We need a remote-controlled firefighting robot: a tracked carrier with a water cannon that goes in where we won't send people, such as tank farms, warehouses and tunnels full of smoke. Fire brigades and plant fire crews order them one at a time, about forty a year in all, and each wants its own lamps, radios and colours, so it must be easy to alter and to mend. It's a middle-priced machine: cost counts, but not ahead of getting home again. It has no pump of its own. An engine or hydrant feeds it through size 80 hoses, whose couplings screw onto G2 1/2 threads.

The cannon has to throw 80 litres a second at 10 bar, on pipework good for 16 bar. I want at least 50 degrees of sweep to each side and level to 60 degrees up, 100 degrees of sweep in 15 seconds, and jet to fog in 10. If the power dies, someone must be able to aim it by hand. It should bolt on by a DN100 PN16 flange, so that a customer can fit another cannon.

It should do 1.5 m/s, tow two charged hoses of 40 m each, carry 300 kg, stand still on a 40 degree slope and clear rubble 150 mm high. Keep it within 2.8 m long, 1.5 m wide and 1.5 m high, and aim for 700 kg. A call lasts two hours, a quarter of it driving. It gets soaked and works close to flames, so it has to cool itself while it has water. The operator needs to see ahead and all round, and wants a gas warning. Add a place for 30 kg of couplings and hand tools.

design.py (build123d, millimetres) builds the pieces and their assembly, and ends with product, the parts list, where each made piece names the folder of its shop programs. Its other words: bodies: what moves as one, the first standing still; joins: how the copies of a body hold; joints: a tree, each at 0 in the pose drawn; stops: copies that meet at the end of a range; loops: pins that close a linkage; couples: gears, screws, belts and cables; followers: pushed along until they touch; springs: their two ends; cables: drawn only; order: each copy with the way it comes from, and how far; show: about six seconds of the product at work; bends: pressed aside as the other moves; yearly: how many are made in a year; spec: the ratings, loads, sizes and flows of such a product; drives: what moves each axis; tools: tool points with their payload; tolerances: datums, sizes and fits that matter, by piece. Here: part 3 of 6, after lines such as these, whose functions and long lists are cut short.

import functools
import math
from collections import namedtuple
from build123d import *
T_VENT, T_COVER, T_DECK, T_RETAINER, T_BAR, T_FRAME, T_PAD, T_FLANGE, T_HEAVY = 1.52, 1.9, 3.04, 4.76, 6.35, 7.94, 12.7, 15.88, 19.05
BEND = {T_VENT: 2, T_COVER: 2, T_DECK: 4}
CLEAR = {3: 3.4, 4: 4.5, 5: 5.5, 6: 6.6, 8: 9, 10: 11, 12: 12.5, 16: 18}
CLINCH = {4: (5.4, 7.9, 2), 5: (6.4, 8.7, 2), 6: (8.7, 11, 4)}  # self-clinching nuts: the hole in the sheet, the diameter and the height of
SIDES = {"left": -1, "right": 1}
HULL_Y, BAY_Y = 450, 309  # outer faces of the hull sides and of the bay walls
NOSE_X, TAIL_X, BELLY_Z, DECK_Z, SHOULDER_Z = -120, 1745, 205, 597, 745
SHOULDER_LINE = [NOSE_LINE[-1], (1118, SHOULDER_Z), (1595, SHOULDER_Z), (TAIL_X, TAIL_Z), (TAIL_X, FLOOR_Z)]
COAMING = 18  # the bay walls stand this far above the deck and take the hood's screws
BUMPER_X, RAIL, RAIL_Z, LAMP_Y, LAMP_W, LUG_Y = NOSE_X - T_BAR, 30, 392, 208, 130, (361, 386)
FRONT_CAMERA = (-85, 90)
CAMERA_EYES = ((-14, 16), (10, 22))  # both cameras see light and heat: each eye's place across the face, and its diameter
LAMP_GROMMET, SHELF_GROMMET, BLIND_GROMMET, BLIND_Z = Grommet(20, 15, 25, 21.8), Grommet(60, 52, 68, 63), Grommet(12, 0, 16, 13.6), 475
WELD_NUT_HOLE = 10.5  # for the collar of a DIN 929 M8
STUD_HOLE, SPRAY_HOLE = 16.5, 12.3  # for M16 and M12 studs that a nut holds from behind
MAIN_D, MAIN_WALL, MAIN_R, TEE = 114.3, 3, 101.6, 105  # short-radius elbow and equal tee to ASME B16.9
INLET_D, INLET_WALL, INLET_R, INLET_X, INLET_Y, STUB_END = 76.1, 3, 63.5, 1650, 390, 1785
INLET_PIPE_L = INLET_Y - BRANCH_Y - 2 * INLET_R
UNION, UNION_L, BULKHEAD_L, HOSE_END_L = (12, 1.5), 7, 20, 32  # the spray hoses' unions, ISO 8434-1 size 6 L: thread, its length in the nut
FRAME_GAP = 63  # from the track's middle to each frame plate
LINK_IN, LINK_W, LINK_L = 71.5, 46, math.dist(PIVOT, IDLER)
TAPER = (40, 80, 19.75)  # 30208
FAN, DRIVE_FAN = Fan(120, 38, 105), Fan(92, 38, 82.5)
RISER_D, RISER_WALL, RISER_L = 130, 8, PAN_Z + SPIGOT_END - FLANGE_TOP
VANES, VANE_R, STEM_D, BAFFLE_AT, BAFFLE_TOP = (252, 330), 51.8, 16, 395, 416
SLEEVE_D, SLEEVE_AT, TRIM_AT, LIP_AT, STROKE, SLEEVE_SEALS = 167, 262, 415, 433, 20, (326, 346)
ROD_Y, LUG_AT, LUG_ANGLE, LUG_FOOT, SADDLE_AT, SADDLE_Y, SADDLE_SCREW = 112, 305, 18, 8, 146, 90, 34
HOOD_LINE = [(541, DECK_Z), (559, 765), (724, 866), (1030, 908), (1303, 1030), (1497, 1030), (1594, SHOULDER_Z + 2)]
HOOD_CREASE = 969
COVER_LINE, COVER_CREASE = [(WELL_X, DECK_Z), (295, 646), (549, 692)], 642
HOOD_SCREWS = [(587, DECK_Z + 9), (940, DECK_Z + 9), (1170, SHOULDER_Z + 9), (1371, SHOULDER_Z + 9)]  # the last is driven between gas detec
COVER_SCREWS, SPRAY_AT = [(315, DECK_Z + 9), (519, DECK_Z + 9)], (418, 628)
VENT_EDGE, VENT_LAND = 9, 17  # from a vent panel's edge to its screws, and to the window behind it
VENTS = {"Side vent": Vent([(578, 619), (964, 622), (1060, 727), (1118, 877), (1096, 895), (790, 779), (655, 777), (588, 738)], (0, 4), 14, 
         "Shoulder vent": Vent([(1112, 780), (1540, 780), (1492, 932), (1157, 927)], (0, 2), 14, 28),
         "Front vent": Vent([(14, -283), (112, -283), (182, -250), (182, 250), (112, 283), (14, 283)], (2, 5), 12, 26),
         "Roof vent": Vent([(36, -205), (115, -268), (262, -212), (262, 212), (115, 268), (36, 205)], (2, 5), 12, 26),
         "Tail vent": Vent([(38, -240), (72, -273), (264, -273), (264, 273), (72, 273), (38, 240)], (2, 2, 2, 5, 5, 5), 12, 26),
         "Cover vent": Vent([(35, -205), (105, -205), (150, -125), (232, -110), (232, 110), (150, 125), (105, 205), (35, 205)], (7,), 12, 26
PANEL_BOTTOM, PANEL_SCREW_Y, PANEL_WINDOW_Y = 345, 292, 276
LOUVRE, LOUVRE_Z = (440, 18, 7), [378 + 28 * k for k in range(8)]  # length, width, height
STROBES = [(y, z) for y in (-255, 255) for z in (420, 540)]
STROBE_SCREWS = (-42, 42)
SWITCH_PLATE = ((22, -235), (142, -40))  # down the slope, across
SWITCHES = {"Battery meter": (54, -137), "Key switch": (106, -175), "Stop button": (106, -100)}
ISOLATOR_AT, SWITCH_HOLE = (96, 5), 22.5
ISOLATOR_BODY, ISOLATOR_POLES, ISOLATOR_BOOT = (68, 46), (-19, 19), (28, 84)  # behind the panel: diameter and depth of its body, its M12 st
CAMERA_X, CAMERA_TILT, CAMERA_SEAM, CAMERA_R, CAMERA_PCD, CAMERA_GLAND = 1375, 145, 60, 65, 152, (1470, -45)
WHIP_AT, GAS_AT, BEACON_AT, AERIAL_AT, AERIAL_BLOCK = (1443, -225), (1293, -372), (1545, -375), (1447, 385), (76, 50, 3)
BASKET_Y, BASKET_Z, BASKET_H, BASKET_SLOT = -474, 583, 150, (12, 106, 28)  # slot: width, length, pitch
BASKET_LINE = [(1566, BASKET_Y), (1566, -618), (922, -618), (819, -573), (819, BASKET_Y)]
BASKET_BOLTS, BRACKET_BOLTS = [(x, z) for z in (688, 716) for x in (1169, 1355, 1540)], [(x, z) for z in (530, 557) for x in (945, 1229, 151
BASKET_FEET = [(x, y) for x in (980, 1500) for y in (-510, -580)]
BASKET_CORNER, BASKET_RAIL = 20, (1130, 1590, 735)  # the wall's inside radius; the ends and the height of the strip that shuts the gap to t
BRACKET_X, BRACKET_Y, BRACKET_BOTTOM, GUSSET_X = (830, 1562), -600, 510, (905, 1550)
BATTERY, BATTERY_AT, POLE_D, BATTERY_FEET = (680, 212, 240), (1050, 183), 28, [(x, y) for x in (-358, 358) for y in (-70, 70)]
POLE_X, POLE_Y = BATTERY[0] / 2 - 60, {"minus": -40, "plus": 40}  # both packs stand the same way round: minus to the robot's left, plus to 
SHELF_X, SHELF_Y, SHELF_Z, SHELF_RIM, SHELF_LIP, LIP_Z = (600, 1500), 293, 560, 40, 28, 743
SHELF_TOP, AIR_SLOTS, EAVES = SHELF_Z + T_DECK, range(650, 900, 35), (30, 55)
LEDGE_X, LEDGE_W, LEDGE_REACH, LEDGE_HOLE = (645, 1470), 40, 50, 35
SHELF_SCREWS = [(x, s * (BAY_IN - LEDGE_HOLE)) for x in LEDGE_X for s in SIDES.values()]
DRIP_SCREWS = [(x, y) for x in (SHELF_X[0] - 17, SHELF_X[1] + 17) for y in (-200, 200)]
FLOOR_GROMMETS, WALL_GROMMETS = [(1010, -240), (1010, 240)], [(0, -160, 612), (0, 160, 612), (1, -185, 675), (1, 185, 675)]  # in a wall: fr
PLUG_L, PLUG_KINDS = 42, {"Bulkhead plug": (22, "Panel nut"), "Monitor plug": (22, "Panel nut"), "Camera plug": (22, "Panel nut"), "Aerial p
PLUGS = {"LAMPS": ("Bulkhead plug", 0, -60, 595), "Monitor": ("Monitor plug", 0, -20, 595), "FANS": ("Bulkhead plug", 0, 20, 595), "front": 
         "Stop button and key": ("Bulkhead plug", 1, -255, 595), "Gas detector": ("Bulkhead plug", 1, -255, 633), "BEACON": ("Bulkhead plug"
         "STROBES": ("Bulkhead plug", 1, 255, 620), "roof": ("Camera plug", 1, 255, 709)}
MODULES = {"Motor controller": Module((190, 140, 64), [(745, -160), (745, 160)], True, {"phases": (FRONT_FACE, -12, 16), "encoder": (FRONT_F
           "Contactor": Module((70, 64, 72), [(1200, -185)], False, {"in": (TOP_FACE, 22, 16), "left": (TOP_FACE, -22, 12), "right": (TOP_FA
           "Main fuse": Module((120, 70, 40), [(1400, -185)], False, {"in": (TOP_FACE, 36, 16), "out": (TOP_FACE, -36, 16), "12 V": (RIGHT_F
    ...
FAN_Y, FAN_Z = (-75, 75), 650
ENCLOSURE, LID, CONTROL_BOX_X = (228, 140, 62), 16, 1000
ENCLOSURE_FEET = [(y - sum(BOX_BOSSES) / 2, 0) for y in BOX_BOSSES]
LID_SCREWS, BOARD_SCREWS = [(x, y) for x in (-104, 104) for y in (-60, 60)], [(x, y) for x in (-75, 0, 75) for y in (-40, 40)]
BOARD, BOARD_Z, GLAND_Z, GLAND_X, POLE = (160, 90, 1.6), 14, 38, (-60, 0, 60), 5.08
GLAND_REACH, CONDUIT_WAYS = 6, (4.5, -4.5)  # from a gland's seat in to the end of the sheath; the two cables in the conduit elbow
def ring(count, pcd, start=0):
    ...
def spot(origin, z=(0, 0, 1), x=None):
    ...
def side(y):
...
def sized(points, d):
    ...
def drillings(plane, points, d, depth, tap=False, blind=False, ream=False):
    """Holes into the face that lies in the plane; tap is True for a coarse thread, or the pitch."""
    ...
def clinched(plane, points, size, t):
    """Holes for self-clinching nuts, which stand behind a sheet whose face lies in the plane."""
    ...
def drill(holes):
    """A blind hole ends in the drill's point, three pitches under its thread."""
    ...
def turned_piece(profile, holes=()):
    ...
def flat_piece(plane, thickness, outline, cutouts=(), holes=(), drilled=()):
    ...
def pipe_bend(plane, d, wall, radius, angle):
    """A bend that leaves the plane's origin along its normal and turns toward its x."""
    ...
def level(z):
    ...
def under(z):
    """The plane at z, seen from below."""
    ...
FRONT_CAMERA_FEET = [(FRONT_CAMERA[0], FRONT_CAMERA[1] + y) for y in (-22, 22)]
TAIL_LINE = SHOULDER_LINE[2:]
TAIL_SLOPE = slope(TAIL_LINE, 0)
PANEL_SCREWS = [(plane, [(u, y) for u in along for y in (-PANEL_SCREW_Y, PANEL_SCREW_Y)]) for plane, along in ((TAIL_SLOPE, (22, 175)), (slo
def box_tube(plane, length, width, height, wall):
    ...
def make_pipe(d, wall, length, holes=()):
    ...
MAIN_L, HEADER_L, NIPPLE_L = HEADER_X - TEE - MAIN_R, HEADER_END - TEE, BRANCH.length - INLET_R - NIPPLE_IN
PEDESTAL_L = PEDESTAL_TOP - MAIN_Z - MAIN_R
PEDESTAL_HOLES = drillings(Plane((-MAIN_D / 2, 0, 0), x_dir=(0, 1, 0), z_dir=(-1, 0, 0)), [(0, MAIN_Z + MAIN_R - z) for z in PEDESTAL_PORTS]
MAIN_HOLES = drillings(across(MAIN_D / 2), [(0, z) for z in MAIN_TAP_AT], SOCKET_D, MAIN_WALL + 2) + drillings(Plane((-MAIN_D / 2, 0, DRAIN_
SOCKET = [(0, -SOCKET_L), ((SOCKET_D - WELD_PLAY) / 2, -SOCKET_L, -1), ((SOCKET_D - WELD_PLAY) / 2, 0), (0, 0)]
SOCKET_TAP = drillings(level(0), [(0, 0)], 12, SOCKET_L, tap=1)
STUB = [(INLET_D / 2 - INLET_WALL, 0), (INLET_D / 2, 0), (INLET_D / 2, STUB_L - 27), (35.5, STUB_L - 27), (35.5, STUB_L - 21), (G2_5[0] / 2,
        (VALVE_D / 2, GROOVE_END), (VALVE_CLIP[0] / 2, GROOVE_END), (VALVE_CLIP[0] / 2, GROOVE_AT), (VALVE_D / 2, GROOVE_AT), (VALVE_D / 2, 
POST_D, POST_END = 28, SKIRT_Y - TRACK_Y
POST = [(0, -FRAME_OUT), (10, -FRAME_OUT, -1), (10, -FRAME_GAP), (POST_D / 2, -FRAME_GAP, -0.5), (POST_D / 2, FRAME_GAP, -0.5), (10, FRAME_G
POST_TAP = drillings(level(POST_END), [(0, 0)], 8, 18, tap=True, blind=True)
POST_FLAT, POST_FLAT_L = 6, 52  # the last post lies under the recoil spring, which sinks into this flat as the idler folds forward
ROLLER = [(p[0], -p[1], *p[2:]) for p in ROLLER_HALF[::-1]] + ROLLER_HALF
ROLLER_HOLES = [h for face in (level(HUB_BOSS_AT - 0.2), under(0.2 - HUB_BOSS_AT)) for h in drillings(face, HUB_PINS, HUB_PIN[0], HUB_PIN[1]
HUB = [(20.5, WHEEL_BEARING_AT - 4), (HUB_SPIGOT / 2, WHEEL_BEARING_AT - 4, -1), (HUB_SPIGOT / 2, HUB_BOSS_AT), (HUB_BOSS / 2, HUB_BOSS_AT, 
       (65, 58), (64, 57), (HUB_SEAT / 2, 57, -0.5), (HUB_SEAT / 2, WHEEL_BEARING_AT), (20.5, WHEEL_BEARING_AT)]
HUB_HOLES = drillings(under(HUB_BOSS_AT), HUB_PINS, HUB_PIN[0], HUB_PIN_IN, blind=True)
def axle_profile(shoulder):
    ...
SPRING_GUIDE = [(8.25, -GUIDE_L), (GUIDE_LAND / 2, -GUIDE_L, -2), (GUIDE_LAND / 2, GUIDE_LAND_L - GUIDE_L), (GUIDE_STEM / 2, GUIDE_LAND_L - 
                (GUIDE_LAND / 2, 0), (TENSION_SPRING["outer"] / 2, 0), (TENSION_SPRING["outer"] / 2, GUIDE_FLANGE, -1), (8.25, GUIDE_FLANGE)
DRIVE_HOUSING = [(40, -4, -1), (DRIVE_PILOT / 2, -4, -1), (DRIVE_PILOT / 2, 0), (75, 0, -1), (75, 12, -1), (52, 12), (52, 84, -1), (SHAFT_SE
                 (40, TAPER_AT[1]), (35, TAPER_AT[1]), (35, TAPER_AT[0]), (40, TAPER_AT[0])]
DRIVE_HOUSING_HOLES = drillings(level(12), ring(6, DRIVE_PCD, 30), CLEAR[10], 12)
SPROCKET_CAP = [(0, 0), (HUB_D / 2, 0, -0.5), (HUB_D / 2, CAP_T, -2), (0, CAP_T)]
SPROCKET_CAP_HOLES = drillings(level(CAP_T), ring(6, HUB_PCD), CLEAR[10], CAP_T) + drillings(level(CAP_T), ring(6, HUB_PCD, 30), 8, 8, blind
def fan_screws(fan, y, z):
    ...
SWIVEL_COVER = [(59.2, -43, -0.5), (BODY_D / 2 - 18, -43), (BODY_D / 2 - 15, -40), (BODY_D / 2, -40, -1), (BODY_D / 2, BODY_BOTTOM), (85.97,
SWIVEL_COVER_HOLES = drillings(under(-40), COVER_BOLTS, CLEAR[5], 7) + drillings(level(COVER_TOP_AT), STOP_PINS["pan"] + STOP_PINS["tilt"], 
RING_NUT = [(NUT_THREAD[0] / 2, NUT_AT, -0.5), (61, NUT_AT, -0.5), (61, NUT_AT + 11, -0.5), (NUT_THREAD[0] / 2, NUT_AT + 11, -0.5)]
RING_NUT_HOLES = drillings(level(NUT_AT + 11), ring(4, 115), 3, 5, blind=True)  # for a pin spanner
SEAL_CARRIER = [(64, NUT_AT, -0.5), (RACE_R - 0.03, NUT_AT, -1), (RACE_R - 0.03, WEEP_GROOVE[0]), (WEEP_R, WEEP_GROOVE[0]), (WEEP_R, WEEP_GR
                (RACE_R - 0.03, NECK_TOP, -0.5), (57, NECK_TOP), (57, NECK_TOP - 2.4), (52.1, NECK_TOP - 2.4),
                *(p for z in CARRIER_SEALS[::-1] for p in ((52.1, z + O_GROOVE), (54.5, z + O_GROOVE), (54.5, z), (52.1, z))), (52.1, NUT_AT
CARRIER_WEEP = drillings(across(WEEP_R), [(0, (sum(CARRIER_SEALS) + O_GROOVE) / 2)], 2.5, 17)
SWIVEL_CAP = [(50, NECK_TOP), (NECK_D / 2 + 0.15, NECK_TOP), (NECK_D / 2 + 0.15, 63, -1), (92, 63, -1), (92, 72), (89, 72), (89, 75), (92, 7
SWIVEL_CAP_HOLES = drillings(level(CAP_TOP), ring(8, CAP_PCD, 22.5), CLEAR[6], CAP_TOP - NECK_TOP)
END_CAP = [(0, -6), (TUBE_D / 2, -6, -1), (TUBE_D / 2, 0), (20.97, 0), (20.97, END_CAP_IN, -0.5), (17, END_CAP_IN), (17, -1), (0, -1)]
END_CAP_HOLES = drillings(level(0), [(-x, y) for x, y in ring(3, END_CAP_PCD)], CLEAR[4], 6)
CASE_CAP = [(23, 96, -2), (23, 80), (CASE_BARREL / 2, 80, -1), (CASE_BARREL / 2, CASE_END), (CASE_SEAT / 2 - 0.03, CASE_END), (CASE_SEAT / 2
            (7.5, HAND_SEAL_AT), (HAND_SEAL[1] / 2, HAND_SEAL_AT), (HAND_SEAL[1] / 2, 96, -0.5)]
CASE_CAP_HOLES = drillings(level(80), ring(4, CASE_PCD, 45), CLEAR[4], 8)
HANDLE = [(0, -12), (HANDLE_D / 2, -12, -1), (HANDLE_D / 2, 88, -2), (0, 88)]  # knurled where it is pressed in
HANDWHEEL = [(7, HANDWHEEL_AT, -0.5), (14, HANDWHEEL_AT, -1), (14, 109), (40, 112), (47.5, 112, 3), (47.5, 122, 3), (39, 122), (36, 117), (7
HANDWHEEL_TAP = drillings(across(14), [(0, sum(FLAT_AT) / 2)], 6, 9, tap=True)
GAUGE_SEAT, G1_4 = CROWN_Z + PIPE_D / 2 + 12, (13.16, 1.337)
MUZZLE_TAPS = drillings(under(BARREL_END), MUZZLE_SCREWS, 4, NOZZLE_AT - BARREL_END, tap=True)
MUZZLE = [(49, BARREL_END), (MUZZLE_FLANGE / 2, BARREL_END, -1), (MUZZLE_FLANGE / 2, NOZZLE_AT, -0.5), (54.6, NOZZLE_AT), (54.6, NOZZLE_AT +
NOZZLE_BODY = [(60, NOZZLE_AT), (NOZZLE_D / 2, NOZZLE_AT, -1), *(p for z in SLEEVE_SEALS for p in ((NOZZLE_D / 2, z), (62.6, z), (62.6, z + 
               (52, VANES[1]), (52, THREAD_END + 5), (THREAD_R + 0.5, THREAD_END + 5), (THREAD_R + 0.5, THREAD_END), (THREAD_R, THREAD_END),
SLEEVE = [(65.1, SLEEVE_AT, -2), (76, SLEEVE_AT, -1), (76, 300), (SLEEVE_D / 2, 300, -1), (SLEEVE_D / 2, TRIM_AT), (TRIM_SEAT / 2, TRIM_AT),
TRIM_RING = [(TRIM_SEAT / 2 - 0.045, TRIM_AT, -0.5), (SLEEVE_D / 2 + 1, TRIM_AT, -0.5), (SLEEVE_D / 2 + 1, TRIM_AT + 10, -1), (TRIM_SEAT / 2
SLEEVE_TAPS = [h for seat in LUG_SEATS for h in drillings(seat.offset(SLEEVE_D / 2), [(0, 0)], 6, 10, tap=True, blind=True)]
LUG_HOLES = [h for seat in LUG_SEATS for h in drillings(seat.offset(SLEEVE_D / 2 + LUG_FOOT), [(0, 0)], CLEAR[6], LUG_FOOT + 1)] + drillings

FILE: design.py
def make_sleeve_lug():
    foot = [tuple(Vector(u, v).rotate(Axis.Z, -LUG_ANGLE))[:2] for u, v in ((8, 78), (8, SLEEVE_D / 2 + LUG_FOOT), (-14, SLEEVE_D / 2 + LUG_FOOT))]
    half = [*foot, (13, ROD_Y + 13, 10)]
    with BuildPart() as lug:
        plate(level(LUG_AT), T_FLANGE, half + [(-p[0], *p[1:]) for p in half[::-1]])
        rod(Plane.XY, SLEEVE_D, LUG_AT, LUG_AT + T_FLANGE, mode=Mode.SUBTRACT)
        drill(LUG_HOLES)
    return lug.part


STEM = [(0, VANES[0] + 6), (3, VANES[0] + 6), (STEM_D / 2, VANES[0] + 16), (STEM_D / 2, BAFFLE_AT), (6, BAFFLE_AT), (6, BAFFLE_TOP + 17, -1), (0, BAFFLE_TOP + 17)]
BAFFLE = [(6.1, BAFFLE_AT), (12, BAFFLE_AT), (50, BAFFLE_AT + 17), (50, BAFFLE_TOP, -1), (6.1, BAFFLE_TOP)]


def make_vane():
    return flat_piece(side(T_DECK / 2), T_DECK, [(STEM_D / 2, VANES[0] + 18), (40, VANES[0]), (VANE_R, VANES[0]), (VANE_R, VANES[1]), (STEM_D / 2, VANES[1])])


ROD_AXIS = Plane((0, ROD_Y, 0))
ACTUATOR_GLANDS = [Plane((36, 136, 144), z_dir=(0, 0, 1)), Plane((184, 134, 162), z_dir=(0, -4, 7))]  # end switches, motor
ROD_TUBE_END = LUG_AT - 3 - STROKE

def make_nozzle_actuator():
    """Drawn about the jet's axis: z forward, y to the robot's left, -x up."""
    with BuildPart() as case:
        rod(ROD_AXIS, 32, 180, ROD_TUBE_END)
        plate(level(130), 52, centred(52, 44, 4, 0, ROD_Y))
        plate(Plane((0, SADDLE_Y, SADDLE_AT + T_HEAVY / 2), x_dir=(1, 0, 0), z_dir=(0, 1, 0)), 8, centred(88, 30, 4), holes=[(x, 0, CLEAR[8]) for x in (-SADDLE_SCREW, SADDLE_SCREW)])
        for angle in (0, 90):
            plate(Plane((0, ROD_Y, 0), x_dir=Vector(1, 0).rotate(Axis.Z, angle), z_dir=Vector(0, -1).rotate(Axis.Z, angle)).offset(-2), 4, [(-21, 186), (21, 186), (15, 199), (-15, 199)])  # the tube's gussets
        plate(level(62), 68, rectangle(-56, SADDLE_Y, 45, 188, 6))
        plate(level(32), 2, rectangle(-6, 125, -3, 153))  # the rib on its cover
        plate(level(54), 8, rectangle(-60, SADDLE_Y - 4, 49, 192, 8))
        plate(level(34), 20, rectangle(-48, SADDLE_Y + 4, 40, 184, -12))
        plate(level(72), 44, rectangle(-44, 188, 14, 192))
        plate(level(124), 6, rectangle(-60, SADDLE_Y, 45, 192, 8))
        plate(level(182), 4, centred(56, 44, 5, 0, ROD_Y))
        for start, heads in ((186, centred(42, 32, 0, 0, ROD_Y)), (50, rectangle(-53, SADDLE_Y + 3, 42, 185))):
            for x, y, _ in heads:
                rod(Plane((x, y, 0)), 8, start, start + 4)
        motor = Plane((0, 158, 120), x_dir=(0, 1, 0), z_dir=(1, 0, 0))
        turned([(0, 43), (37, 43, 6), (37, 60), (0, 60)], motor)
        plate(motor.offset(55), 18, centred(76, 80, 8))
        for x, y, _ in centred(60, 64):
            rod(Plane(motor.from_local_coords((x, y)), z_dir=motor.z_dir), 8, 73, 77)
        turned([(0, 73), (36, 73), (36, 198, -2), (0, 198)], motor)
        rod(motor, 8, -70, -50)
        rod(Plane((186, 190, 120), z_dir=(0, 1, 0)), 16, 0, 6, 8)
        for gland in ACTUATOR_GLANDS:
            rod(gland, 16, -16, 0)
        turned([(0, 200), (13.05, 200), (13.05, 250 + STROKE), (11.05, 250 + STROKE), (11.05, ROD_TUBE_END), (0, ROD_TUBE_END)], ROD_AXIS, Mode.SUBTRACT)
    return case.part


def make_nozzle_rod():
    return turned_piece([(0, 230), (13, 230), (13, 250), (11, 250), (11, LUG_AT - 3), (13, LUG_AT - 3), (13, LUG_AT), (5, LUG_AT), (5, LUG_AT + 30, -1), (0, LUG_AT + 30)])


def make_gauge():  # G1/4
    with BuildPart() as gauge:
        turned([(2, -11), (G1_4[0] / 2, -11), (G1_4[0] / 2, 0), (7, 0), (7, 14), (29, 14, -3), (29, 33), (36, 33), (36, 38, -1), (28, 38), (28, 36), (0, 36), (0, 12), (2, 12)])
        with BuildSketch():
            RegularPolygon(8, 6, major_radius=False)
        extrude(amount=9)
    return gauge.part


# ---------------------------------------------------------------- hood, front cover, tail panel and basket
def vent_screws(name):
    corners, between = shifted(VENTS[name].outline, -VENT_EDGE, closed=True), VENTS[name].between
    along = [(k, (n + 1) / (between.count(k) + 1)) for k in sorted(set(between)) for n in range(between.count(k))]
    return corners + [tuple(a + (b - a) * part for a, b in zip(corners[k], corners[(k + 1) % len(corners)])) for k, part in along]


def vent_window(name):
    return rounded(shifted(VENTS[name].outline, -VENT_LAND, closed=True), 3)


def vent_holes(name):
    outline, _, d, pitch = VENTS[name]
    field = Face(wire(shifted(outline, -VENT_LAND - d / 2, closed=True)))
    box, row = field.bounding_box(), pitch * math.sqrt(3) / 2
    grid = [(box.min.X + 1 + row * i, box.center().Y + pitch * (j + i % 2 / 2)) for i in range(int(box.size.X / row) + 1) for j in range(-12, 12)]
    return sized([p for p in grid if field.is_inside(p)], d)


def make_vent(name):
    hexagons = [[(x + u, y + v) for u, v in ring(6, d / math.cos(math.pi / 6))] for x, y, d in vent_holes(name)] if name in SIDE_VENTS else []
    return flat_piece(Plane.XY, T_VENT, rounded(VENTS[name].outline, 4), hexagons, sized(vent_screws(name), CLEAR[4]) + ([] if hexagons else vent_holes(name)))


HOOD_INSIDE, COVER_INSIDE = shifted(HOOD_LINE, T_COVER), shifted(COVER_LINE, T_COVER)
HOOD_FACES, SIDE_VENTS = {"Front vent": slope(HOOD_LINE, 1), "Roof vent": slope(HOOD_LINE, 3), "Tail vent": slope(HOOD_LINE, 5)}, ("Side vent", "Shoulder vent")
ROOF_Z = HOOD_LINE[4][1]
ROOF_Y = BAY_Y - (ROOF_Z - T_COVER - HOOD_CREASE)
CAMERA_FEET = [(CAMERA_X + x, y) for x, y in ring(4, CAMERA_PCD, 45)]
HOOD_TAIL_SCREW, HOOD_TAB_W = [(283, 0)], 40  # down the hood's rear face; the tab that takes it is welded under the tail plate's edge
HOOD_TAB_NUT = clinched(HOOD_FACES["Tail vent"].offset(-T_COVER), HOOD_TAIL_SCREW, 5, T_DECK)
HOOD_TOP_NUTS = [h for name, plane in HOOD_FACES.items() for h in clinched(plane, vent_screws(name), 4, T_COVER)] + clinched(level(ROOF_Z), CAMERA_FEET, 4, T_COVER)


def crease_on(line, inside, k, z):
    """How far along the face after corner k its inner side reaches the height z."""
    return slope(line, k).to_local_coords(Vector(x_at(inside, k, z), 0, z)).X


def make_hood_top():
    start = (x_at(HOOD_LINE, 0, DECK_Z + COAMING + 2), DECK_Z + COAMING + 2)
    rise, roof = math.dist(*HOOD_LINE[3:5]), math.dist(*HOOD_LINE[4:6])
    with BuildPart() as top:
        bent(side(BAY_Y), 2 * BAY_Y, [start, *HOOD_LINE[1:]], T_COVER)
        for s in SIDES.values():
            near, edge, far = s * ROOF_Y, s * BAY_Y, s * (BAY_Y + 5)
            front, back = crease_on(HOOD_LINE, HOOD_INSIDE, 3, HOOD_CREASE - 1), crease_on(HOOD_LINE, HOOD_INSIDE, 5, HOOD_CREASE - 1)
            pierce(slope(HOOD_LINE, 3), T_COVER, [[(front, edge), (rise - 2, near), (rise + 2, near), (rise + 2, far), (front, far)]])
            pierce(slope(HOOD_LINE, 4), T_COVER + 2, [rectangle(-1, near, roof + 2, far)])
            pierce(slope(HOOD_LINE, 5), T_COVER, [[(-2, near), (6, near), (back, edge), (back, far), (-2, far)]])
        for name, plane in HOOD_FACES.items():
            pierce(plane, T_COVER, [vent_window(name)])
        pierce(level(ROOF_Z), T_COVER, holes=[(*CAMERA_GLAND, 16.3)])
        pierce(HOOD_FACES["Tail vent"], T_COVER, holes=sized(HOOD_TAIL_SCREW, CLEAR[5]))
        drill(HOOD_TOP_NUTS)
    return top.part


def make_hood_tab():
    hood, tail = HOOD_FACES["Tail vent"].offset(-T_COVER), TAIL_SLOPE.offset(-T_DECK)
    top = hood.from_local_coords((HOOD_TAIL_SCREW[0][0] - 12, 0))
    knee = top + hood.x_dir * ((tail.origin - top).dot(tail.z_dir) / hood.x_dir.dot(tail.z_dir))
    with BuildPart() as tab:
        bent(side(HOOD_TAB_W / 2), HOOD_TAB_W, [(p.X, p.Z) for p in (top, knee, knee + tail.x_dir * 24)], T_DECK)
        drill(HOOD_TAB_NUT)
    return tab.part


def hood_side_nuts(s):
    plane = side(-BAY_Y - T_COVER)
    holes = clinched(plane, [p for name in SIDE_VENTS for p in vent_screws(name)], 4, T_COVER)
    return [h._replace(at=Vector(h.at.X, -s * h.at.Y, h.at.Z), along=h.along * -s) for h in holes]


def facet(angle, crease, front, back):
    """Folds the top of a left side inward at the crease; front and back: x at the crease and at the top, and the facet's width."""
    back_set = BEND[T_COVER] * math.tan(math.radians(angle / 2))
    (x0, top0, width0), (x1, top1, width1) = front, back
    outline = [(0, 0), (x1 - x0, 0), (top1 - x0, width1 - back_set), (top0 - x0, width0 - back_set)]
    flange(side(-BAY_Y), T_COVER, (x0, crease - back_set), (x1, crease - back_set), -angle, outline)
    return crease - back_set


def make_hood_side(s):
    width = (BAY_Y - ROOF_Y) * math.sqrt(2)
    with BuildPart() as panel:
        z = facet(45, HOOD_CREASE, (x_at(HOOD_INSIDE, 3, HOOD_CREASE) + 3, HOOD_INSIDE[4][0] + 1, width), (x_at(HOOD_INSIDE, 5, HOOD_CREASE) - 0.5, HOOD_INSIDE[5][0] - 0.5, width))
        outline = [*HOOD_LINE[:4], (x_at(HOOD_LINE, 3, z), z), (x_at(HOOD_LINE, 5, z), z), (x_at(HOOD_LINE, 5, SHOULDER_Z), SHOULDER_Z), (SHOULDER_LINE[1][0] - 0.3, SHOULDER_Z), (SHOULDER_LINE[0][0] - 0.3, DECK_Z)]
        plate(side(-BAY_Y), T_COVER, outline, [vent_window(name) for name in SIDE_VENTS], sized(HOOD_SCREWS, CLEAR[5]))
        if s > 0:
            mirror(about=Plane.XZ, mode=Mode.REPLACE)
        drill(hood_side_nuts(s))
    return panel.part


COVER_TOP, COVER_FACET, COVER_L = slope(COVER_LINE, 1), 22, math.dist(*COVER_LINE[1:])
COVER_RISE = COVER_INSIDE[2][1] - COVER_CREASE
COVER_TOP_NUTS = clinched(COVER_TOP, vent_screws("Cover vent"), 4, T_COVER)


def cover_y(z):
    return BAY_Y - (z - COVER_CREASE) / math.tan(math.radians(COVER_FACET))


def make_cover_top():
    with BuildPart() as top:
        bent(side(BAY_Y), 2 * BAY_Y, [(x_at(COVER_LINE, 0, DECK_Z + 1), DECK_Z + 1), *COVER_LINE[1:]], T_COVER)
        for s in SIDES.values():
            near, far = s * (cover_y(COVER_INSIDE[1][1]) - 2), s * (BAY_Y + 5)
            pierce(slope(COVER_LINE, 0), 5, [rectangle(math.dist(*COVER_LINE[:2]) - 5, near, 60, far)])
            pierce(COVER_TOP, 3, [[(-4, near), (4, near), (COVER_L, s * cover_y(COVER_INSIDE[2][1])), (COVER_L + 1, far), (-4, far)]])
        pierce(COVER_TOP, T_COVER, [vent_window("Cover vent")])
        drill(COVER_TOP_NUTS)
    return top.part


def make_cover_side(s):
    sine, front = math.sin(math.radians(COVER_FACET)), COVER_INSIDE[1]
    with BuildPart() as panel:
        z = facet(90 - COVER_FACET, COVER_CREASE, (front[0] + 1.5, front[0] + 1.5, (front[1] - COVER_CREASE) / sine), (x_at(HOOD_LINE, 0, COVER_CREASE) - 1, COVER_INSIDE[2][0], COVER_RISE / sine))
        outline = [COVER_LINE[0], (x_at(COVER_LINE, 0, z), z), (x_at(HOOD_LINE, 0, COVER_CREASE) - 1, z), (x_at(HOOD_LINE, 0, z) - 1, z - 6), (HOOD_LINE[0][0] - 1, DECK_Z)]
        plate(side(-BAY_Y), T_COVER, outline, holes=[*sized(COVER_SCREWS, CLEAR[5]), (*SPRAY_AT, SPRAY_HOLE)])
        if s > 0:
            mirror(about=Plane.XZ, mode=Mode.REPLACE)
    return panel.part


PANEL_LINE = shifted([tuple(TAIL_SLOPE.from_local_coords((5, 0)))[::2], TAIL_LINE[1], (TAIL_X, PANEL_BOTTOM)], -T_COVER)
PANEL_SLOPE, PANEL_BACK = TAIL_SLOPE.offset(T_COVER), across(TAIL_X + T_COVER)
SWITCH_ROWS = [(a + 8, (a + b) / 2, b - 8) for a, b in zip(*SWITCH_PLATE)]
SWITCH_SCREWS = [(u, v) for i, u in enumerate(SWITCH_ROWS[0]) for k, v in enumerate(SWITCH_ROWS[1]) if (i, k) != (1, 1)]
SWITCH_WINDOW = rectangle(*(a + VENT_LAND for a in SWITCH_PLATE[0]), *(b - VENT_LAND for b in SWITCH_PLATE[1]))
PANEL_NUTS = clinched(PANEL_SLOPE, SWITCH_SCREWS, 4, T_COVER) + clinched(PANEL_BACK, [(y, z + v) for y, z in STROBES for v in STROBE_SCREWS], 4, T_COVER)


def make_tail_panel(louvred=True):
    length, width, height = LOUVRE
    hood = lambda x, z: Solid.make_wedge(length, height, width, height, 0, length - height, 0, Plane((x, -length / 2, z - width / 2), x_dir=(0, 1, 0), z_dir=(0, 0, 1))).mirror(across(x))
    with BuildPart() as panel:
        plate(side(BAY_Y), 2 * BAY_Y, [PANEL_LINE[0], (*PANEL_LINE[1], BEND[T_DECK] + T_DECK + T_COVER), PANEL_LINE[2], *[(*p, r) for p, r in zip(shifted(PANEL_LINE, T_COVER), (0, BEND[T_DECK] + T_DECK, 0))][::-1]])
        if louvred:
            add([hood(TAIL_X + T_COVER, z) for z in LOUVRE_Z])
            add([hood(TAIL_X, z) for z in LOUVRE_Z], mode=Mode.SUBTRACT)
        pierce(PANEL_SLOPE, T_COVER, [SWITCH_WINDOW], [(*ISOLATOR_AT, SWITCH_HOLE)])
        pierce(PANEL_BACK, T_COVER, holes=sized(STROBES, 8))
        for plane, points in PANEL_SCREWS:
            pierce(plane.offset(T_COVER), T_COVER, holes=sized(points, CLEAR[5]))
        drill(PANEL_NUTS)
    return panel.part


def make_switch_plate():
    return flat_piece(Plane.XY, T_VENT, rectangle(*SWITCH_PLATE[0], *SWITCH_PLATE[1], 4), holes=sized(SWITCH_SCREWS, CLEAR[4]) + sized(SWITCHES.values(), SWITCH_HOLE))


def make_basket_wall():
    width, length, pitch = BASKET_SLOT
    with BuildPart() as wall:
        bent(level(BASKET_Z), BASKET_H, BASKET_LINE, T_COVER, BASKET_CORNER)
        for (a, b), (count, step) in zip(zip(BASKET_LINE, BASKET_LINE[1:]), ((4, 22), (22, pitch), (2, 22), (4, 18))):
            face = Plane(((a[0] + b[0]) / 2, (a[1] + b[1]) / 2, BASKET_Z), x_dir=(a[0] - b[0], a[1] - b[1], 0), z_dir=(a[1] - b[1], b[0] - a[0], 0))
            narrow = width if step == pitch else width - 3
            pierce(face, T_COVER, [centred(narrow, length, narrow / 2, step * (k - (count - 1) / 2), 16 + length / 2) for k in range(count)])
    return wall.part


def make_basket_floor():
    edge, (x1, _), (x0, _) = BASKET_Y - T_COVER - BEND[T_COVER], BASKET_LINE[0], BASKET_LINE[-1]
    a, b, floor = x0 + T_COVER, x1 - T_COVER, level(BASKET_Z - T_COVER)
    with BuildPart() as piece:
        plate(floor, T_COVER, [(x1, edge), *rounded(BASKET_LINE[1:-1], T_COVER + BASKET_CORNER), (x0, edge)], holes=sized(BASKET_FEET, CLEAR[6]) + [(x, -546, 16) for x in (875, 1240)])
        flange(floor, T_COVER, (a, edge), (b, edge), 90, rectangle(0, 0, b - a, BASKET_H - BEND[T_COVER]), holes=[(x - a, z - BASKET_Z - BEND[T_COVER], CLEAR[8]) for x, z in BASKET_BOLTS])
    return piece.part


BRACKET_TOP = BASKET_Z - T_COVER
BRACKET_NUTS = clinched(level(BRACKET_TOP), BASKET_FEET, 6, T_DECK)


def make_basket_bracket():
    with BuildPart() as bracket:
        bent(across(BRACKET_X[0]), BRACKET_X[1] - BRACKET_X[0], [(BRACKET_Y + 30, BRACKET_TOP), (-HULL_Y, BRACKET_TOP), (-HULL_Y, BRACKET_BOTTOM)], T_DECK)
        plate(level(BRACKET_TOP - T_DECK), T_DECK, [(BRACKET_X[0], BRACKET_Y + 30), (900, BRACKET_Y), (BRACKET_X[1], BRACKET_Y), (BRACKET_X[1], BRACKET_Y + 30)])
        pierce(side(-HULL_Y - T_DECK), T_DECK, holes=sized(BRACKET_BOLTS, CLEAR[8]))
        drill(BRACKET_NUTS)
    return bracket.part


def make_basket_rail():
    return flat_piece(level(BASKET_RAIL[2]), T_DECK, rectangle(BASKET_RAIL[0], BASKET_Y, BASKET_RAIL[1], -HULL_Y))


def make_gusset():
    y, z = -HULL_Y - T_DECK, BRACKET_TOP - T_DECK
    return flat_piece(across(0), T_DECK, [(y, z, -6), (BRACKET_Y + 8, z), (BRACKET_Y + 8, z - 6), (y - 8, BRACKET_BOTTOM + 6), (y, BRACKET_BOTTOM + 6)])


AERIAL_HOLES = drillings(level(AERIAL_BLOCK[1]), [(0, 0)], STUD_HOLE, AERIAL_BLOCK[2]) + drillings(under(0), [(0, 0)], STUD_HOLE, AERIAL_BLOCK[2])


def make_aerial_block():
    length, size, wall = AERIAL_BLOCK
    with BuildPart() as block:
        box_tube(Plane((-length / 2, 0, size / 2), x_dir=(0, 1, 0), z_dir=(1, 0, 0)), length, size, size, wall)
        drill(AERIAL_HOLES)
    return block.part


# ---------------------------------------------------------------- inside the bay
TRAY_NUTS = clinched(level(T_DECK), BATTERY_FEET, 6, T_DECK)


def make_battery_tray():
    length, half = BATTERY[0] + 80, BATTERY[1] / 2 + 9
    with BuildPart() as tray:
        bent(across(-length / 2), length, [(half, 35), (half, 0), (-half, 0), (-half, 35)], T_DECK)
        drill(TRAY_NUTS)
    return tray.part


def module_feet(name):
    length, width, _ = MODULES[name].size
    return [(s * (length / 2 + 8), s * (width / 2 - 10)) for s in (-1, 1)]


def on_shelf(points, x, y):
    return [(x + u, y + v) for u, v in points]


FAN_SCREWS = [p for y in FAN_Y for p in fan_screws(FAN, y, FAN_Z)]
SHELF_NUTS = (clinched(level(SHELF_TOP), [p for name, m in MODULES.items() for at in m.spots for p in on_shelf(module_feet(name), *at)], 5, T_DECK)
              + clinched(level(SHELF_TOP), [(CONTROL_BOX_X, u) for u, _ in ENCLOSURE_FEET], 6, T_DECK) + clinched(across(SHELF_X[1]), FAN_SCREWS, 4, T_DECK) + clinched(level(LIP_Z), DRIP_SCREWS, 5, T_DECK))
LEDGE_NUT = clinched(Plane.XY, [(0, -LEDGE_HOLE)], 6, T_DECK)


def make_shelf():
    back, lip = T_DECK + BEND[T_DECK], LIP_Z - T_DECK
    (x0, x1), edge = SHELF_X, SHELF_Y - back
    middle, half = (x0 + x1) / 2, (x1 - x0) / 2 - back - T_DECK
    holes = [(k, y, z, SHELF_GROMMET.hole) for k, y, z in WALL_GROMMETS] + [(k, y, z, PLUG_KINDS[kind][0] + 0.5) for kind, k, y, z in PLUGS.values()]
    with BuildPart() as shelf:
        bent(side(edge), 2 * edge, [(x1 + SHELF_LIP, lip), (x1, lip), (x1, SHELF_Z), (x0, SHELF_Z), (x0, lip), (x0 - SHELF_LIP, lip)], T_DECK)
        for s in SIDES.values():
            flange(level(SHELF_Z), T_DECK, (middle - s * half, s * edge), (middle + s * half, s * edge), 90, rectangle(0, 0, 2 * half, SHELF_RIM - back))
        pierce(level(SHELF_TOP), T_DECK, [centred(20, 140, 10, x) for x in AIR_SLOTS], sized(FLOOR_GROMMETS, SHELF_GROMMET.hole) + sized(SHELF_SCREWS, 7))
        for k, x in enumerate((x0 + T_DECK, x1)):
            pierce(across(x), T_DECK, holes=[hole[1:] for hole in holes if hole[0] == k])
        pierce(across(x1), T_DECK, holes=[(y, FAN_Z, FAN.size - 6) for y in FAN_Y])
        drill(SHELF_NUTS)
    return shelf.part


def make_drip_roof():
    half, top, hem = SHELF_Y + 2 + T_VENT, LIP_Z + T_VENT, SHELF_Z + SHELF_RIM - 20
    with BuildPart() as roof:
        bent(across(SHELF_X[0] - EAVES[0]), SHELF_X[1] - SHELF_X[0] + sum(EAVES), [(-half, hem), (-half, top), (half, top), (half, hem)], T_VENT)
        pierce(level(top), T_VENT, holes=sized(DRIP_SCREWS, CLEAR[5]))
    return roof.part


def make_ledge():
    with BuildPart() as ledge:
        bent(across(-LEDGE_W / 2), LEDGE_W, [(0, 30), (0, -T_DECK), (-LEDGE_REACH, -T_DECK)], T_DECK)
        drill(LEDGE_NUT)
    return ledge.part


def make_board():
    return flat_piece(Plane.XY, BOARD[2], centred(*BOARD[:2]), holes=sized(BOARD_SCREWS, 3.2))


# ---------------------------------------------------------------- pieces that are all lathe or saw work
def make_main_pipe():
    return make_pipe(MAIN_D, MAIN_WALL, MAIN_L, MAIN_HOLES)


def make_pedestal():
    return make_pipe(MAIN_D, MAIN_WALL, PEDESTAL_L, PEDESTAL_HOLES)


def make_socket():
    return turned_piece(SOCKET, SOCKET_TAP)


def make_nipple():
    return make_pipe(INLET_D, INLET_WALL, NIPPLE_L)


def make_inlet_pipe():
    return make_pipe(INLET_D, INLET_WALL, INLET_PIPE_L)


def make_riser():
    return make_pipe(RISER_D, RISER_WALL, RISER_L)


def make_inlet_stub():
    return turned_piece(STUB)


def make_post():
    return turned_piece(POST, POST_TAP)


def make_strut_post():
    with BuildPart() as post:
        turned(POST)
        plate(across(POST_FLAT), POST_D, centred(2 * POST_D, POST_FLAT_L), mode=Mode.SUBTRACT)
        drill(POST_TAP)
    return post.part


def make_roller():
    return turned_piece(ROLLER, ROLLER_HOLES)


def make_wheel_hub():
    return turned_piece(HUB, HUB_HOLES)


def make_axle():
    return turned_piece(axle_profile(FRAME_GAP))


def make_arm_axle():
    return turned_piece(axle_profile(LINK_IN))


def make_spring_guide():
    return turned_piece(SPRING_GUIDE)


def make_drive_housing():
    return turned_piece(DRIVE_HOUSING, DRIVE_HOUSING_HOLES)


def make_sprocket_cap():
    return turned_piece(SPROCKET_CAP, SPROCKET_CAP_HOLES)


def make_swivel_cover():
    return turned_piece(SWIVEL_COVER, SWIVEL_COVER_HOLES)


def make_ring_nut():
    return turned_piece(RING_NUT, RING_NUT_HOLES)


def make_seal_carrier():
    return turned_piece(SEAL_CARRIER, CARRIER_WEEP)


def make_swivel_cap():
    return turned_piece(SWIVEL_CAP, SWIVEL_CAP_HOLES)

def make_worm_cap():
    return turned_piece(END_CAP, END_CAP_HOLES)


def make_case_cap():
    return turned_piece(CASE_CAP, CASE_CAP_HOLES)


def make_lever_handle():
    return turned_piece(HANDLE)


def make_handwheel():
    return turned_piece(HANDWHEEL, HANDWHEEL_TAP)


def make_muzzle():
    return turned_piece(MUZZLE, MUZZLE_TAPS)


def make_nozzle_body():
    return turned_piece(NOZZLE_BODY)


def make_nozzle_sleeve():
    return turned_piece(SLEEVE, SLEEVE_TAPS)


def make_trim_ring():
    return turned_piece(TRIM_RING)


def make_stem():
    return turned_piece(STEM)


def make_baffle():
    return turned_piece(BAFFLE)


# ---------------------------------------------------------------- bought units
def make_battery():
    length, width, height = BATTERY
    with BuildPart() as pack:
        plate(Plane.XY, 4, centred(length + 60, width - 20, 8), holes=sized(BATTERY_FEET, CLEAR[6]))
        plate(Plane.XY, height, centred(length, width, 8))
        for y in POLE_Y.values():
            rod(Plane((POLE_X, y, 0)), POLE_D, height, height + POLE_D)
        for x in (-length / 4, length / 4):
            plate(side(8), 16, rectangle(x - 65, height - 12, x + 65, height + 40, 12), [rectangle(x - 55, height - 6, x + 55, height + 30, 4)])  # handles
    return pack.part


def module_port(name, port):
    (length, width, height), (way, along, _) = MODULES[name].size, MODULES[name].ports[port]
    return Plane((way[0] * (length / 2 + 8) or along, way[1] * (width / 2 + 8) or along * abs(way[0]), height + 6 if way[2] else 0.7 * height), z_dir=way)


def make_module(name):
    (length, width, height), _, finned, ports = MODULES[name]
    with BuildPart() as module:
        plate(Plane.XY, 4, centred(length + 32, width, 4), holes=sized(module_feet(name), CLEAR[5]))
        plate(level(4), height - 4, centred(length, width, 4))
        if finned:
            pierce(level(height), 7, [centred(length + 2, 6, 0, 0, 12 * k) for k in range(-int(width / 24) + 1, int(width / 24))])
        for port in ports:
            rod(module_port(name, port), ports[port][2] + 5, -15, 0)
    return module.part


def make_plug(d):
    """A socket that a nut holds in the wall, with its plug on it."""
    r = d / 2
    return turned_piece([(0, -STUD_L), (r, -STUD_L), (r, 0), (r + 4, 0), (r + 4, 3), (r, 3), (r, 8), (r + 3, 8), (r + 3, 24, -1), (r - 1, 24), (r - 1, PLUG_L, -3), (0, PLUG_L)])


def make_fan(sizes):
    size, depth, holes = sizes
    with BuildPart() as fan:
        plate(Plane.XY, depth, centred(size, size, 6), holes=[(0, 0, size - 6), *sized(centred(holes, holes), CLEAR[4])])
        rod(Plane.XY, 0.4 * size, 0, depth - 4)
        for angle in (0, 60, 120):
            plate(Plane.XY.rotated((0, 0, angle)), 4, centred(size - 4, 6))
    return fan.part


GLAND_SEATS = [Plane((x, -ENCLOSURE[1] / 2, GLAND_Z), z_dir=(0, -1, 0)) for x in GLAND_X] + [Plane((-ENCLOSURE[0] / 2, 32, GLAND_Z), x_dir=(0, 0, 1), z_dir=(-1, 0, 0))]
BREATHER_SEAT = Plane((30, -ENCLOSURE[1] / 2, 20), z_dir=(0, -1, 0))  # in the floor of the monitor's box
ENCLOSURE_TAPS = (drillings(level(ENCLOSURE[2]), LID_SCREWS, 4, 14, tap=True, blind=True) + drillings(level(BOARD_Z), BOARD_SCREWS, 3, 8, tap=True, blind=True)
                  + [h for seat in GLAND_SEATS for h in drillings(seat, [(0, 0)], 25, 3, tap=1.5)] + drillings(BREATHER_SEAT, [(0, 0)], 12, 3, tap=1.5))


def make_enclosure():
    length, width, height = ENCLOSURE
    with BuildPart() as box:
        plate(Plane.XY, height, centred(length, width, 3), holes=sized(ENCLOSURE_FEET, CLEAR[6]))
        plate(level(3), height, centred(length - 6, width - 6, -18), mode=Mode.SUBTRACT)
        for x, y in BOARD_SCREWS:
            rod(Plane((x, y, 0)), 8, 3, BOARD_Z)
        drill(ENCLOSURE_TAPS)
    return box.part


def make_enclosure_lid():
    length, width, _ = ENCLOSURE
    with BuildPart() as lid:
        plate(Plane.XY, LID, centred(length, width, 3), holes=sized(LID_SCREWS, CLEAR[4]))
        plate(Plane.XY, LID - 3, centred(length - 6, width - 6, -18), mode=Mode.SUBTRACT)
        pierce(level(LID), 3, holes=sized(LID_SCREWS, 8))
    return lid.part


def hexagon(flats, start, height):
    extrude(sketch(level(start), ring(6, flats / math.cos(math.pi / 6))), height, dir=(0, 0, 1))


def make_gland(d, bore):
    with BuildPart() as gland:
        turned([(0, -7), (d / 2, -7), (d / 2, 6), (d / 2 + 1, 6), (d / 2 + 1, 20, -2), (0, 20)])
        hexagon(d + 3, 0, 6)
        rod(Plane.XY, bore, -7, 20, mode=Mode.SUBTRACT)
    return gland.part


def make_conduit_elbow():
    """An M25 x 1.5 elbow with its stub of corrugated conduit, which hangs along -y."""
    with BuildPart() as elbow:
        rod(Plane.XY, 25, -7, 12)
        hexagon(28, 0, 6)
        pipe_bend(Plane((0, 0, 12), x_dir=(0, -1, 0), z_dir=(0, 0, 1)), 26, 0, 16, 90)
        turned([(0, 16), (15, 16), (15, 34), *(p for z in range(34, 90, 6) for p in ((11.5, z), (11.5, z + 3), (13.5, z + 3), (13.5, z + 6))), (0, 94)], Plane((0, 0, 28), z_dir=(0, -1, 0)))
        rod(Plane.XY, 19, -7, 12, mode=Mode.SUBTRACT)
        add(Solid.revolve(Plane((0, 0, 12)) * Face(Wire.make_circle(9.5)), 90, Axis((0, -16, 12), (1, 0, 0))), mode=Mode.SUBTRACT)
        rod(Plane((0, 0, 28), z_dir=(0, -1, 0)), 19, 16, 94, mode=Mode.SUBTRACT)
    return elbow.part


def make_conduit_insert():
    """The elbow's clamp squeezes it on both cables, which it seals and grips"""
    return flat_piece(level(-GLAND_REACH), 14, 19, holes=[(u, 0, 8) for u in CONDUIT_WAYS])


def make_breather():
    with BuildPart() as breather:
        rod(Plane.XY, 12, -7, 0)
        hexagon(17, 0, 7)
    return breather.part


def make_fitting(reach, bore, stud=9):
    """A spray head, nozzle or valve with an M12 stud; a bulkhead stud ends in the cone of a union."""
    with BuildPart() as fitting:
        turned([(0, -stud), (6, -stud), (6, 0), (7, 0), *([(7, reach, -1.5)] if reach < 20 else [(7, 9), (11, 9), (11, reach, -2)]), (0, reach)])
        hexagon(17, 0, 6)
        if bore:
            rod(Plane.XY, bore, -stud, reach, mode=Mode.SUBTRACT)
        if stud == BULKHEAD_L:
            turned(UNION_CONE, under(-stud), Mode.SUBTRACT)
    return fitting.part


UNION_CONE, TAIL_L = [(0, 0), (4.05, 0), (3, -5), (0, -5)], 18  # 24 degrees


def make_hose_tail():
    with BuildPart() as union:
        rod(Plane.XY, UNION[0], -9, TAIL_L)
        hexagon(17, 0, 6)
        turned(UNION_CONE, level(TAIL_L), Mode.SUBTRACT)
        rod(Plane.XY, 4, -9, TAIL_L, mode=Mode.SUBTRACT)
    return union.part


def make_hose_end():
    """Swivel nut, sealing cone and crimped ferrule; z = 0 is the end of the stud."""
    with BuildPart() as fitting:
        hexagon(14, -UNION_L, UNION_L + 7)
        rod(Plane.XY, UNION[0], -UNION_L, 0, mode=Mode.SUBTRACT)
        turned(UNION_CONE)
        turned([(0, 7), (4.5, 7), (4.5, 10), (7, 10, -1), (7, HOSE_END_L), (0, HOSE_END_L)])
        rod(Plane.XY, 4, -UNION_L, HOSE_END_L, mode=Mode.SUBTRACT)
    return fitting.part


def make_lamp():
    with BuildPart() as lamp:
        plate(across(-22), 42, centred(110, 78, 10))
        pierce(Plane((-22, 0, 0), x_dir=(0, 1, 0), z_dir=(-1, 0, 0)), 1, holes=[(y, z, 20) for y in (-36, -12, 12, 36) for z in (-24, 0, 24)])
        rod(side(0), 20, -LAMP_W / 2, LAMP_W / 2)
        drill(LAMP_TAPS)
    return lamp.part


LAMP_TAPS = [h for s in SIDES.values() for h in drillings(Plane((0, s * LAMP_W / 2, 0), z_dir=(0, s, 0)), [(0, 0)], 6, 12, tap=True, blind=True)]


def make_front_camera():
    with BuildPart() as camera:
        plate(Plane.XY, 5, centred(30, 62, 6), holes=[(0, y - FRONT_CAMERA[1], CLEAR[6]) for _, y in FRONT_CAMERA_FEET])
        rod(Plane.XY, 20, 5, 77)  # short enough for the camera to clear the pedestal's flange
        turned([(0, -100), (26, -100), (26, -106), (35, -106), (35, -70), (31, -66), (31, -48), (33, -48), (33, -38), (31, -38), (31, 14, -6), (0, 14)], Plane((0, 0, 91), z_dir=(1, 0, 0)))
        for y, d in CAMERA_EYES:
            rod(Plane((0, y, 91), z_dir=(1, 0, 0)), d, -101, -98, mode=Mode.SUBTRACT)
    return camera.part


def make_strobe():
    with BuildPart() as strobe:
        plate(Plane.XY, 6, centred(32, 100, 6), holes=[(0, v, CLEAR[4]) for v in STROBE_SCREWS])
        plate(level(6), 18, centred(28, 72, 8))
        pierce(level(24), 0.5, holes=[(0, 16 * k - 24, 11) for k in range(4)])
    return strobe.part


def make_panel_unit(name):
    """Units for a 22.5 hole, held by an M22 x 1 nut behind the panel."""
    with BuildPart() as unit:
        turned([(0, -42), (10, -42), (10, -14), (11, -14), (11, 0), (0, 0)])
        if name == "Battery meter":
            plate(Plane.XY, 7, centred(34, 48, 2))
            pierce(level(7), 0.5, [centred(22, 36)])
        elif name == "Charging socket":
            turned([(0, 0), (16, 0), (16, 4), (14.5, 4), (14.5, 18, -2), (0, 18)])
        elif name == "Stop button":
            turned([(0, 0), (15, 0), (15, 8), (9, 8), (9, 16), (20, 16), (20, 26, 7), (0, 28)])
        else:
            turned([(0, 0), (18, 0), (18, 9, -3), (9, 9), (9, 16), (0, 16)])
            plate(level(16), 18, centred(24, 4, 1.5))
    return unit.part


def make_isolator():
    """Its M22 x 1 neck comes through the panel from behind; each boot covers a stud with the lug of a 70 mm2 cable."""
    d, depth = ISOLATOR_BODY
    with BuildPart() as isolator:
        turned([(0, -depth), (d / 2, -depth, -1), (d / 2, -T_COVER, -3), (11, -T_COVER), (11, 12, -0.5), (6, 12), (6, -14), (0, -14)])
        for y in ISOLATOR_POLES:
            rod(Plane((0, y, 0)), ISOLATOR_BOOT[0], -ISOLATOR_BOOT[1], -depth)
    return isolator.part


def make_isolator_key():
    with BuildPart() as key:
        turned([(0, -14), (6, -14, -1), (6, 13), (9, 13), (9, 24, -2), (0, 24)])
        plate(side(4), 8, rectangle(-14, 18, 56, 44, 4), holes=[(46, 33, 6)])
    return key.part


def make_camera_base():
    with BuildPart() as base:
        plate(Plane.XY, 4, centred(124, 124, 8), holes=sized(ring(4, CAMERA_PCD, 45), CLEAR[4]))
        for at in ring(4, 116, 45):
            rod(Plane((*at, 0)), 16, 4, 14)
        turned([(0, 14), (68.5, 14), (68.5, 34), (67, 34), (67, 36), (68.5, 36), (68.5, 45), (67, 45), (67, 47), (68.5, 47), (68.5, CAMERA_SEAM, 4), (20.05, CAMERA_SEAM), (20.05, 30), (0, 30)])
        rod(Plane((0, 0, 26), z_dir=(1, 0, 0)), 18, 60, 96)
    return base.part


def make_camera_yoke():
    with BuildPart() as yoke:
        turned([(0, 30.2), (20, 30.2), (20, CAMERA_SEAM + 0.3), (67, CAMERA_SEAM + 0.3), (CAMERA_R, 80), (CAMERA_R, CAMERA_TILT + CAMERA_R, CAMERA_R - 1), (0, CAMERA_TILT + CAMERA_R)])
        rod(level(CAMERA_TILT), 2 * CAMERA_R + 2, -1, 0, 2 * CAMERA_R - 2, Mode.SUBTRACT)  # the seam under its caps
        rod(Plane((0, 0, CAMERA_TILT), z_dir=(0, 1, 0)), 2 * CAMERA_R + 8, -37.5, 37.5, mode=Mode.SUBTRACT)
        rod(Plane((0, 0, CAMERA_TILT), z_dir=(0, 1, 0)), 20.1, -50, 50, mode=Mode.SUBTRACT)
    return yoke.part


def make_camera_head():
    with BuildPart() as head:
        turned([(0, -49.8), (10, -49.8), (10, -37), (54, -37), (CAMERA_R + 1, -14, 40), (CAMERA_R + 1, 14, 40), (54, 37), (10, 37), (10, 49.8), (0, 49.8)], side(0))
        rod(Plane((0, 0, -6), z_dir=(-1, 0, 0)), 48, 58, 70, mode=Mode.SUBTRACT)
        rod(Plane((0, 0, -6), z_dir=(-1, 0, 0)), 58, 54, 70, 55, Mode.SUBTRACT)  # the gap round the bezel
        for y in (-21, -7, 7, 21):
            rod(Plane((0, y, 0), z_dir=(-4, 0, 3)), 12, 59, 70, mode=Mode.SUBTRACT)
        plate(side(12), 24, [(-6, CAMERA_R - 6), (30, CAMERA_R - 12), (30, CAMERA_R + 3, 2), (-6, CAMERA_R + 1.5)])  # crest
    return head.part


def make_lens():
    with BuildPart() as lens:
        turned([(0, 58), (24, 58), (24, 60), (0, 62)])
        for y, d in CAMERA_EYES:
            rod(Plane((0, y, 0)), d, 59.5, 63, mode=Mode.SUBTRACT)
    return lens.part


STUD_L = 12
STUD = [(0, -STUD_L), (8, -STUD_L), (8, 0)]  # M16 x 1, on the fittings that stand on the hull
AERIAL = [*STUD, (12, 0), (12, 14), (8, 14), (8, 56), (11, 56), (11, 76), (9, 76), (9, 517, 4), (0, 517)]
WHIP = [(0, 0), (14, 0), (14, 4), (4, 12), (3, 28), (1.2, 30), (1.2, 62), (2.5, 62), (2.5, 78), (1.2, 78), (1.2, 133), (0, 133)]
GAS_BASE, GAS_HEAD = [*STUD, (40, 0), (40, 28, -2), (0, 28)], [(0, 28), (31, 28), (31, 36), (33.5, 36), (33.5, 81, -3), (0, 81)]
BEACON_BASE = [*STUD, (38, 0), (38, 8), (43, 8), (43, 66), (0, 66)]
BEACON_DOME = [(41, 66), (44.5, 66), (44.5, 80), (43.5, 80), (42, 156, 18), (0, 156), (0, 153), (39, 153, 15)]


# ---------------------------------------------------------------- standard parts
HEADS = {"ISO4762": {3: (5.5, 3), 4: (7, 4), 5: (8.5, 5), 6: (10, 6), 8: (13, 8), 10: (16, 10)}, "ISO7380": {4: (7.6, 2.2), 5: (9.5, 2.75), 6: (10.5, 3.3)},
         "ISO4017": {6: (10, 4), 8: (13, 5.3), 10: (16, 6.4), 16: (24, 10)}, "ISO4032": {10: (16, 8.4), 12: (18, 10.8), 16: (24, 14.8)}}


def make_screw(name):
    standard, size = name.split()
    d, length = map(int, size[1:].split("x"))
    width, height = HEADS[standard][d] if standard in HEADS else (d, 0)
    with BuildPart() as screw:
        turned([(0, -length), (d / 2, -length, -0.5), (d / 2, 0), (0, 0)])
        if standard == "ISO4017":
            hexagon(width, 0, height)
        elif standard != "ROD":
            if height:
                turned([(0, 0), (width / 2, 0), (width / 2, height, -0.1 * d), (0, height)] if standard == "ISO4762" else [(0, 0), (width / 2, 0), (width / 2, 0.3 * height), (0.33 * width, 0.8 * height), (0.2 * width, height), (0, height)])
            pierce(level(height), 0.4 * d - 1, [ring(6, d * (0.9 if standard == "ISO4762" else 0.6))])
    return screw.part


def make_nut(d, flats=None, height=None):
    with BuildPart() as nut:
        hexagon(flats or HEADS["ISO4032"][d][0], 0, height or HEADS["ISO4032"][d][1])
        rod(Plane.XY, d, 0, 20, mode=Mode.SUBTRACT)
    return nut.part


def make_weld_nut():
    with BuildPart() as nut:
        add(make_nut(8, 14, 6.5))
        rod(Plane.XY, WELD_NUT_HOLE - 0.1, -0.9, 0, 8)
    return nut.part


def make_lock_nut(d, height):
    flats, metal = HEADS["ISO4032"][d]
    with BuildPart() as nut:
        add(make_nut(d))
        turned([(d / 2, metal), (0.47 * flats, metal), (0.4 * flats, height), (d / 2, height)])
    return nut.part


def make_clinch_nut(d):
    hole, body, height = CLINCH[d]
    return turned_piece([(d / 2, -0.9), (hole / 2, -0.9), (hole / 2, 0), (body / 2, 0), (body / 2, height), (d / 2, height)])


def make_grommet(grommet):
    hole, bore, outside, bead = (d / 2 for d in grommet)
    return turned_piece([(bore, -T_DECK - 3), (hole - 0.5, -T_DECK - 3), (bead, -T_DECK - 0.8), (bead, -T_DECK), (hole, -T_DECK), (hole, 0), (outside, 0), (outside, 2, -1), (bore, 2)])


def make_ring(bore, outside, width):
    return turned_piece(rectangle(bore / 2, 0, outside / 2, width))


def make_race(bearing, outer):
    """The row of balls is drawn as a ridge of the inner ring that runs in the outer one."""
    bore, outside, width = bearing
    r, play = (bore + (0.44 if bore > 100 else 0.32) * (outside - bore)) / 2 - 0.4, 0.02 * outer
    track = [(r + play, 0), (r + play, 0.3 * width - play), (r + 0.8 + play, 0.3 * width - play), (r + 0.8 + play, 0.7 * width + play), (r + play, 0.7 * width + play), (r + play, width)]
    return turned_piece([*track, *(((outside if outer else bore) / 2, z, -0.5) for z in (width, 0))])


def make_taper_race(outer):
    bore, outside, width = TAPER
    return turned_piece([(32.4, 0), (outside / 2, 0, -1), (outside / 2, 16), (36.4, 16)] if outer else [(bore / 2, 1.75), (32.8, 1.75), (36.35, 16), (29, 17), (29, width), (bore / 2, width, -1)])


def make_o_ring(bore, cord):
    with BuildPart() as seal:
        Torus((bore + cord) / 2, cord / 2)
    return seal.part


def make_key(key):
    return flat_piece(across(0), key[1], centred(key[0], key[2], key[0] / 2, 0, key[3]))


def make_pin(d, length):
    return turned_piece([(0, 0), (d / 2, 0, -0.4), (d / 2, length, -0.4), (0, length)])


def make_circlip(bore, outside, width):
    with BuildPart() as clip:
        rod(Plane.XY, outside, 0, width, bore)
        plate(Plane.XY, width, rectangle(0, -bore / 16, outside, bore / 16), mode=Mode.SUBTRACT)
    return clip.part


def make_eye_bolt():
    with BuildPart() as eye:
        turned([(0, -20.5), (6, -20.5, -1), (6, 0), (15, 0), (15, 4), (10, 10), (0, 10)])
        with Locations(spot((0, 0, 26), (0, 1, 0))):
            Torus(21, 6)
        rod(Plane.XY, 40, -2, 0, 12, Mode.SUBTRACT)
    return eye.part


def make_grease_nipple():
    with BuildPart() as nipple:
        turned([(0, -5), (3, -5), (3, 3), (2, 6), (3.2, 8), (2, 11), (0, 11)])
        hexagon(7, 0, 3)
    return nipple.part


# ---------------------------------------------------------------- assembly: places, bodies, joins and order
# Screws and plain nuts go in with thread locker, pipe threads with sealant, and the joint faces of swivels and gear cases take liquid gasket; none of it is drawn
PLACES, BODIES, JOINS, ORDER = {}, {"hull": []}, [], []
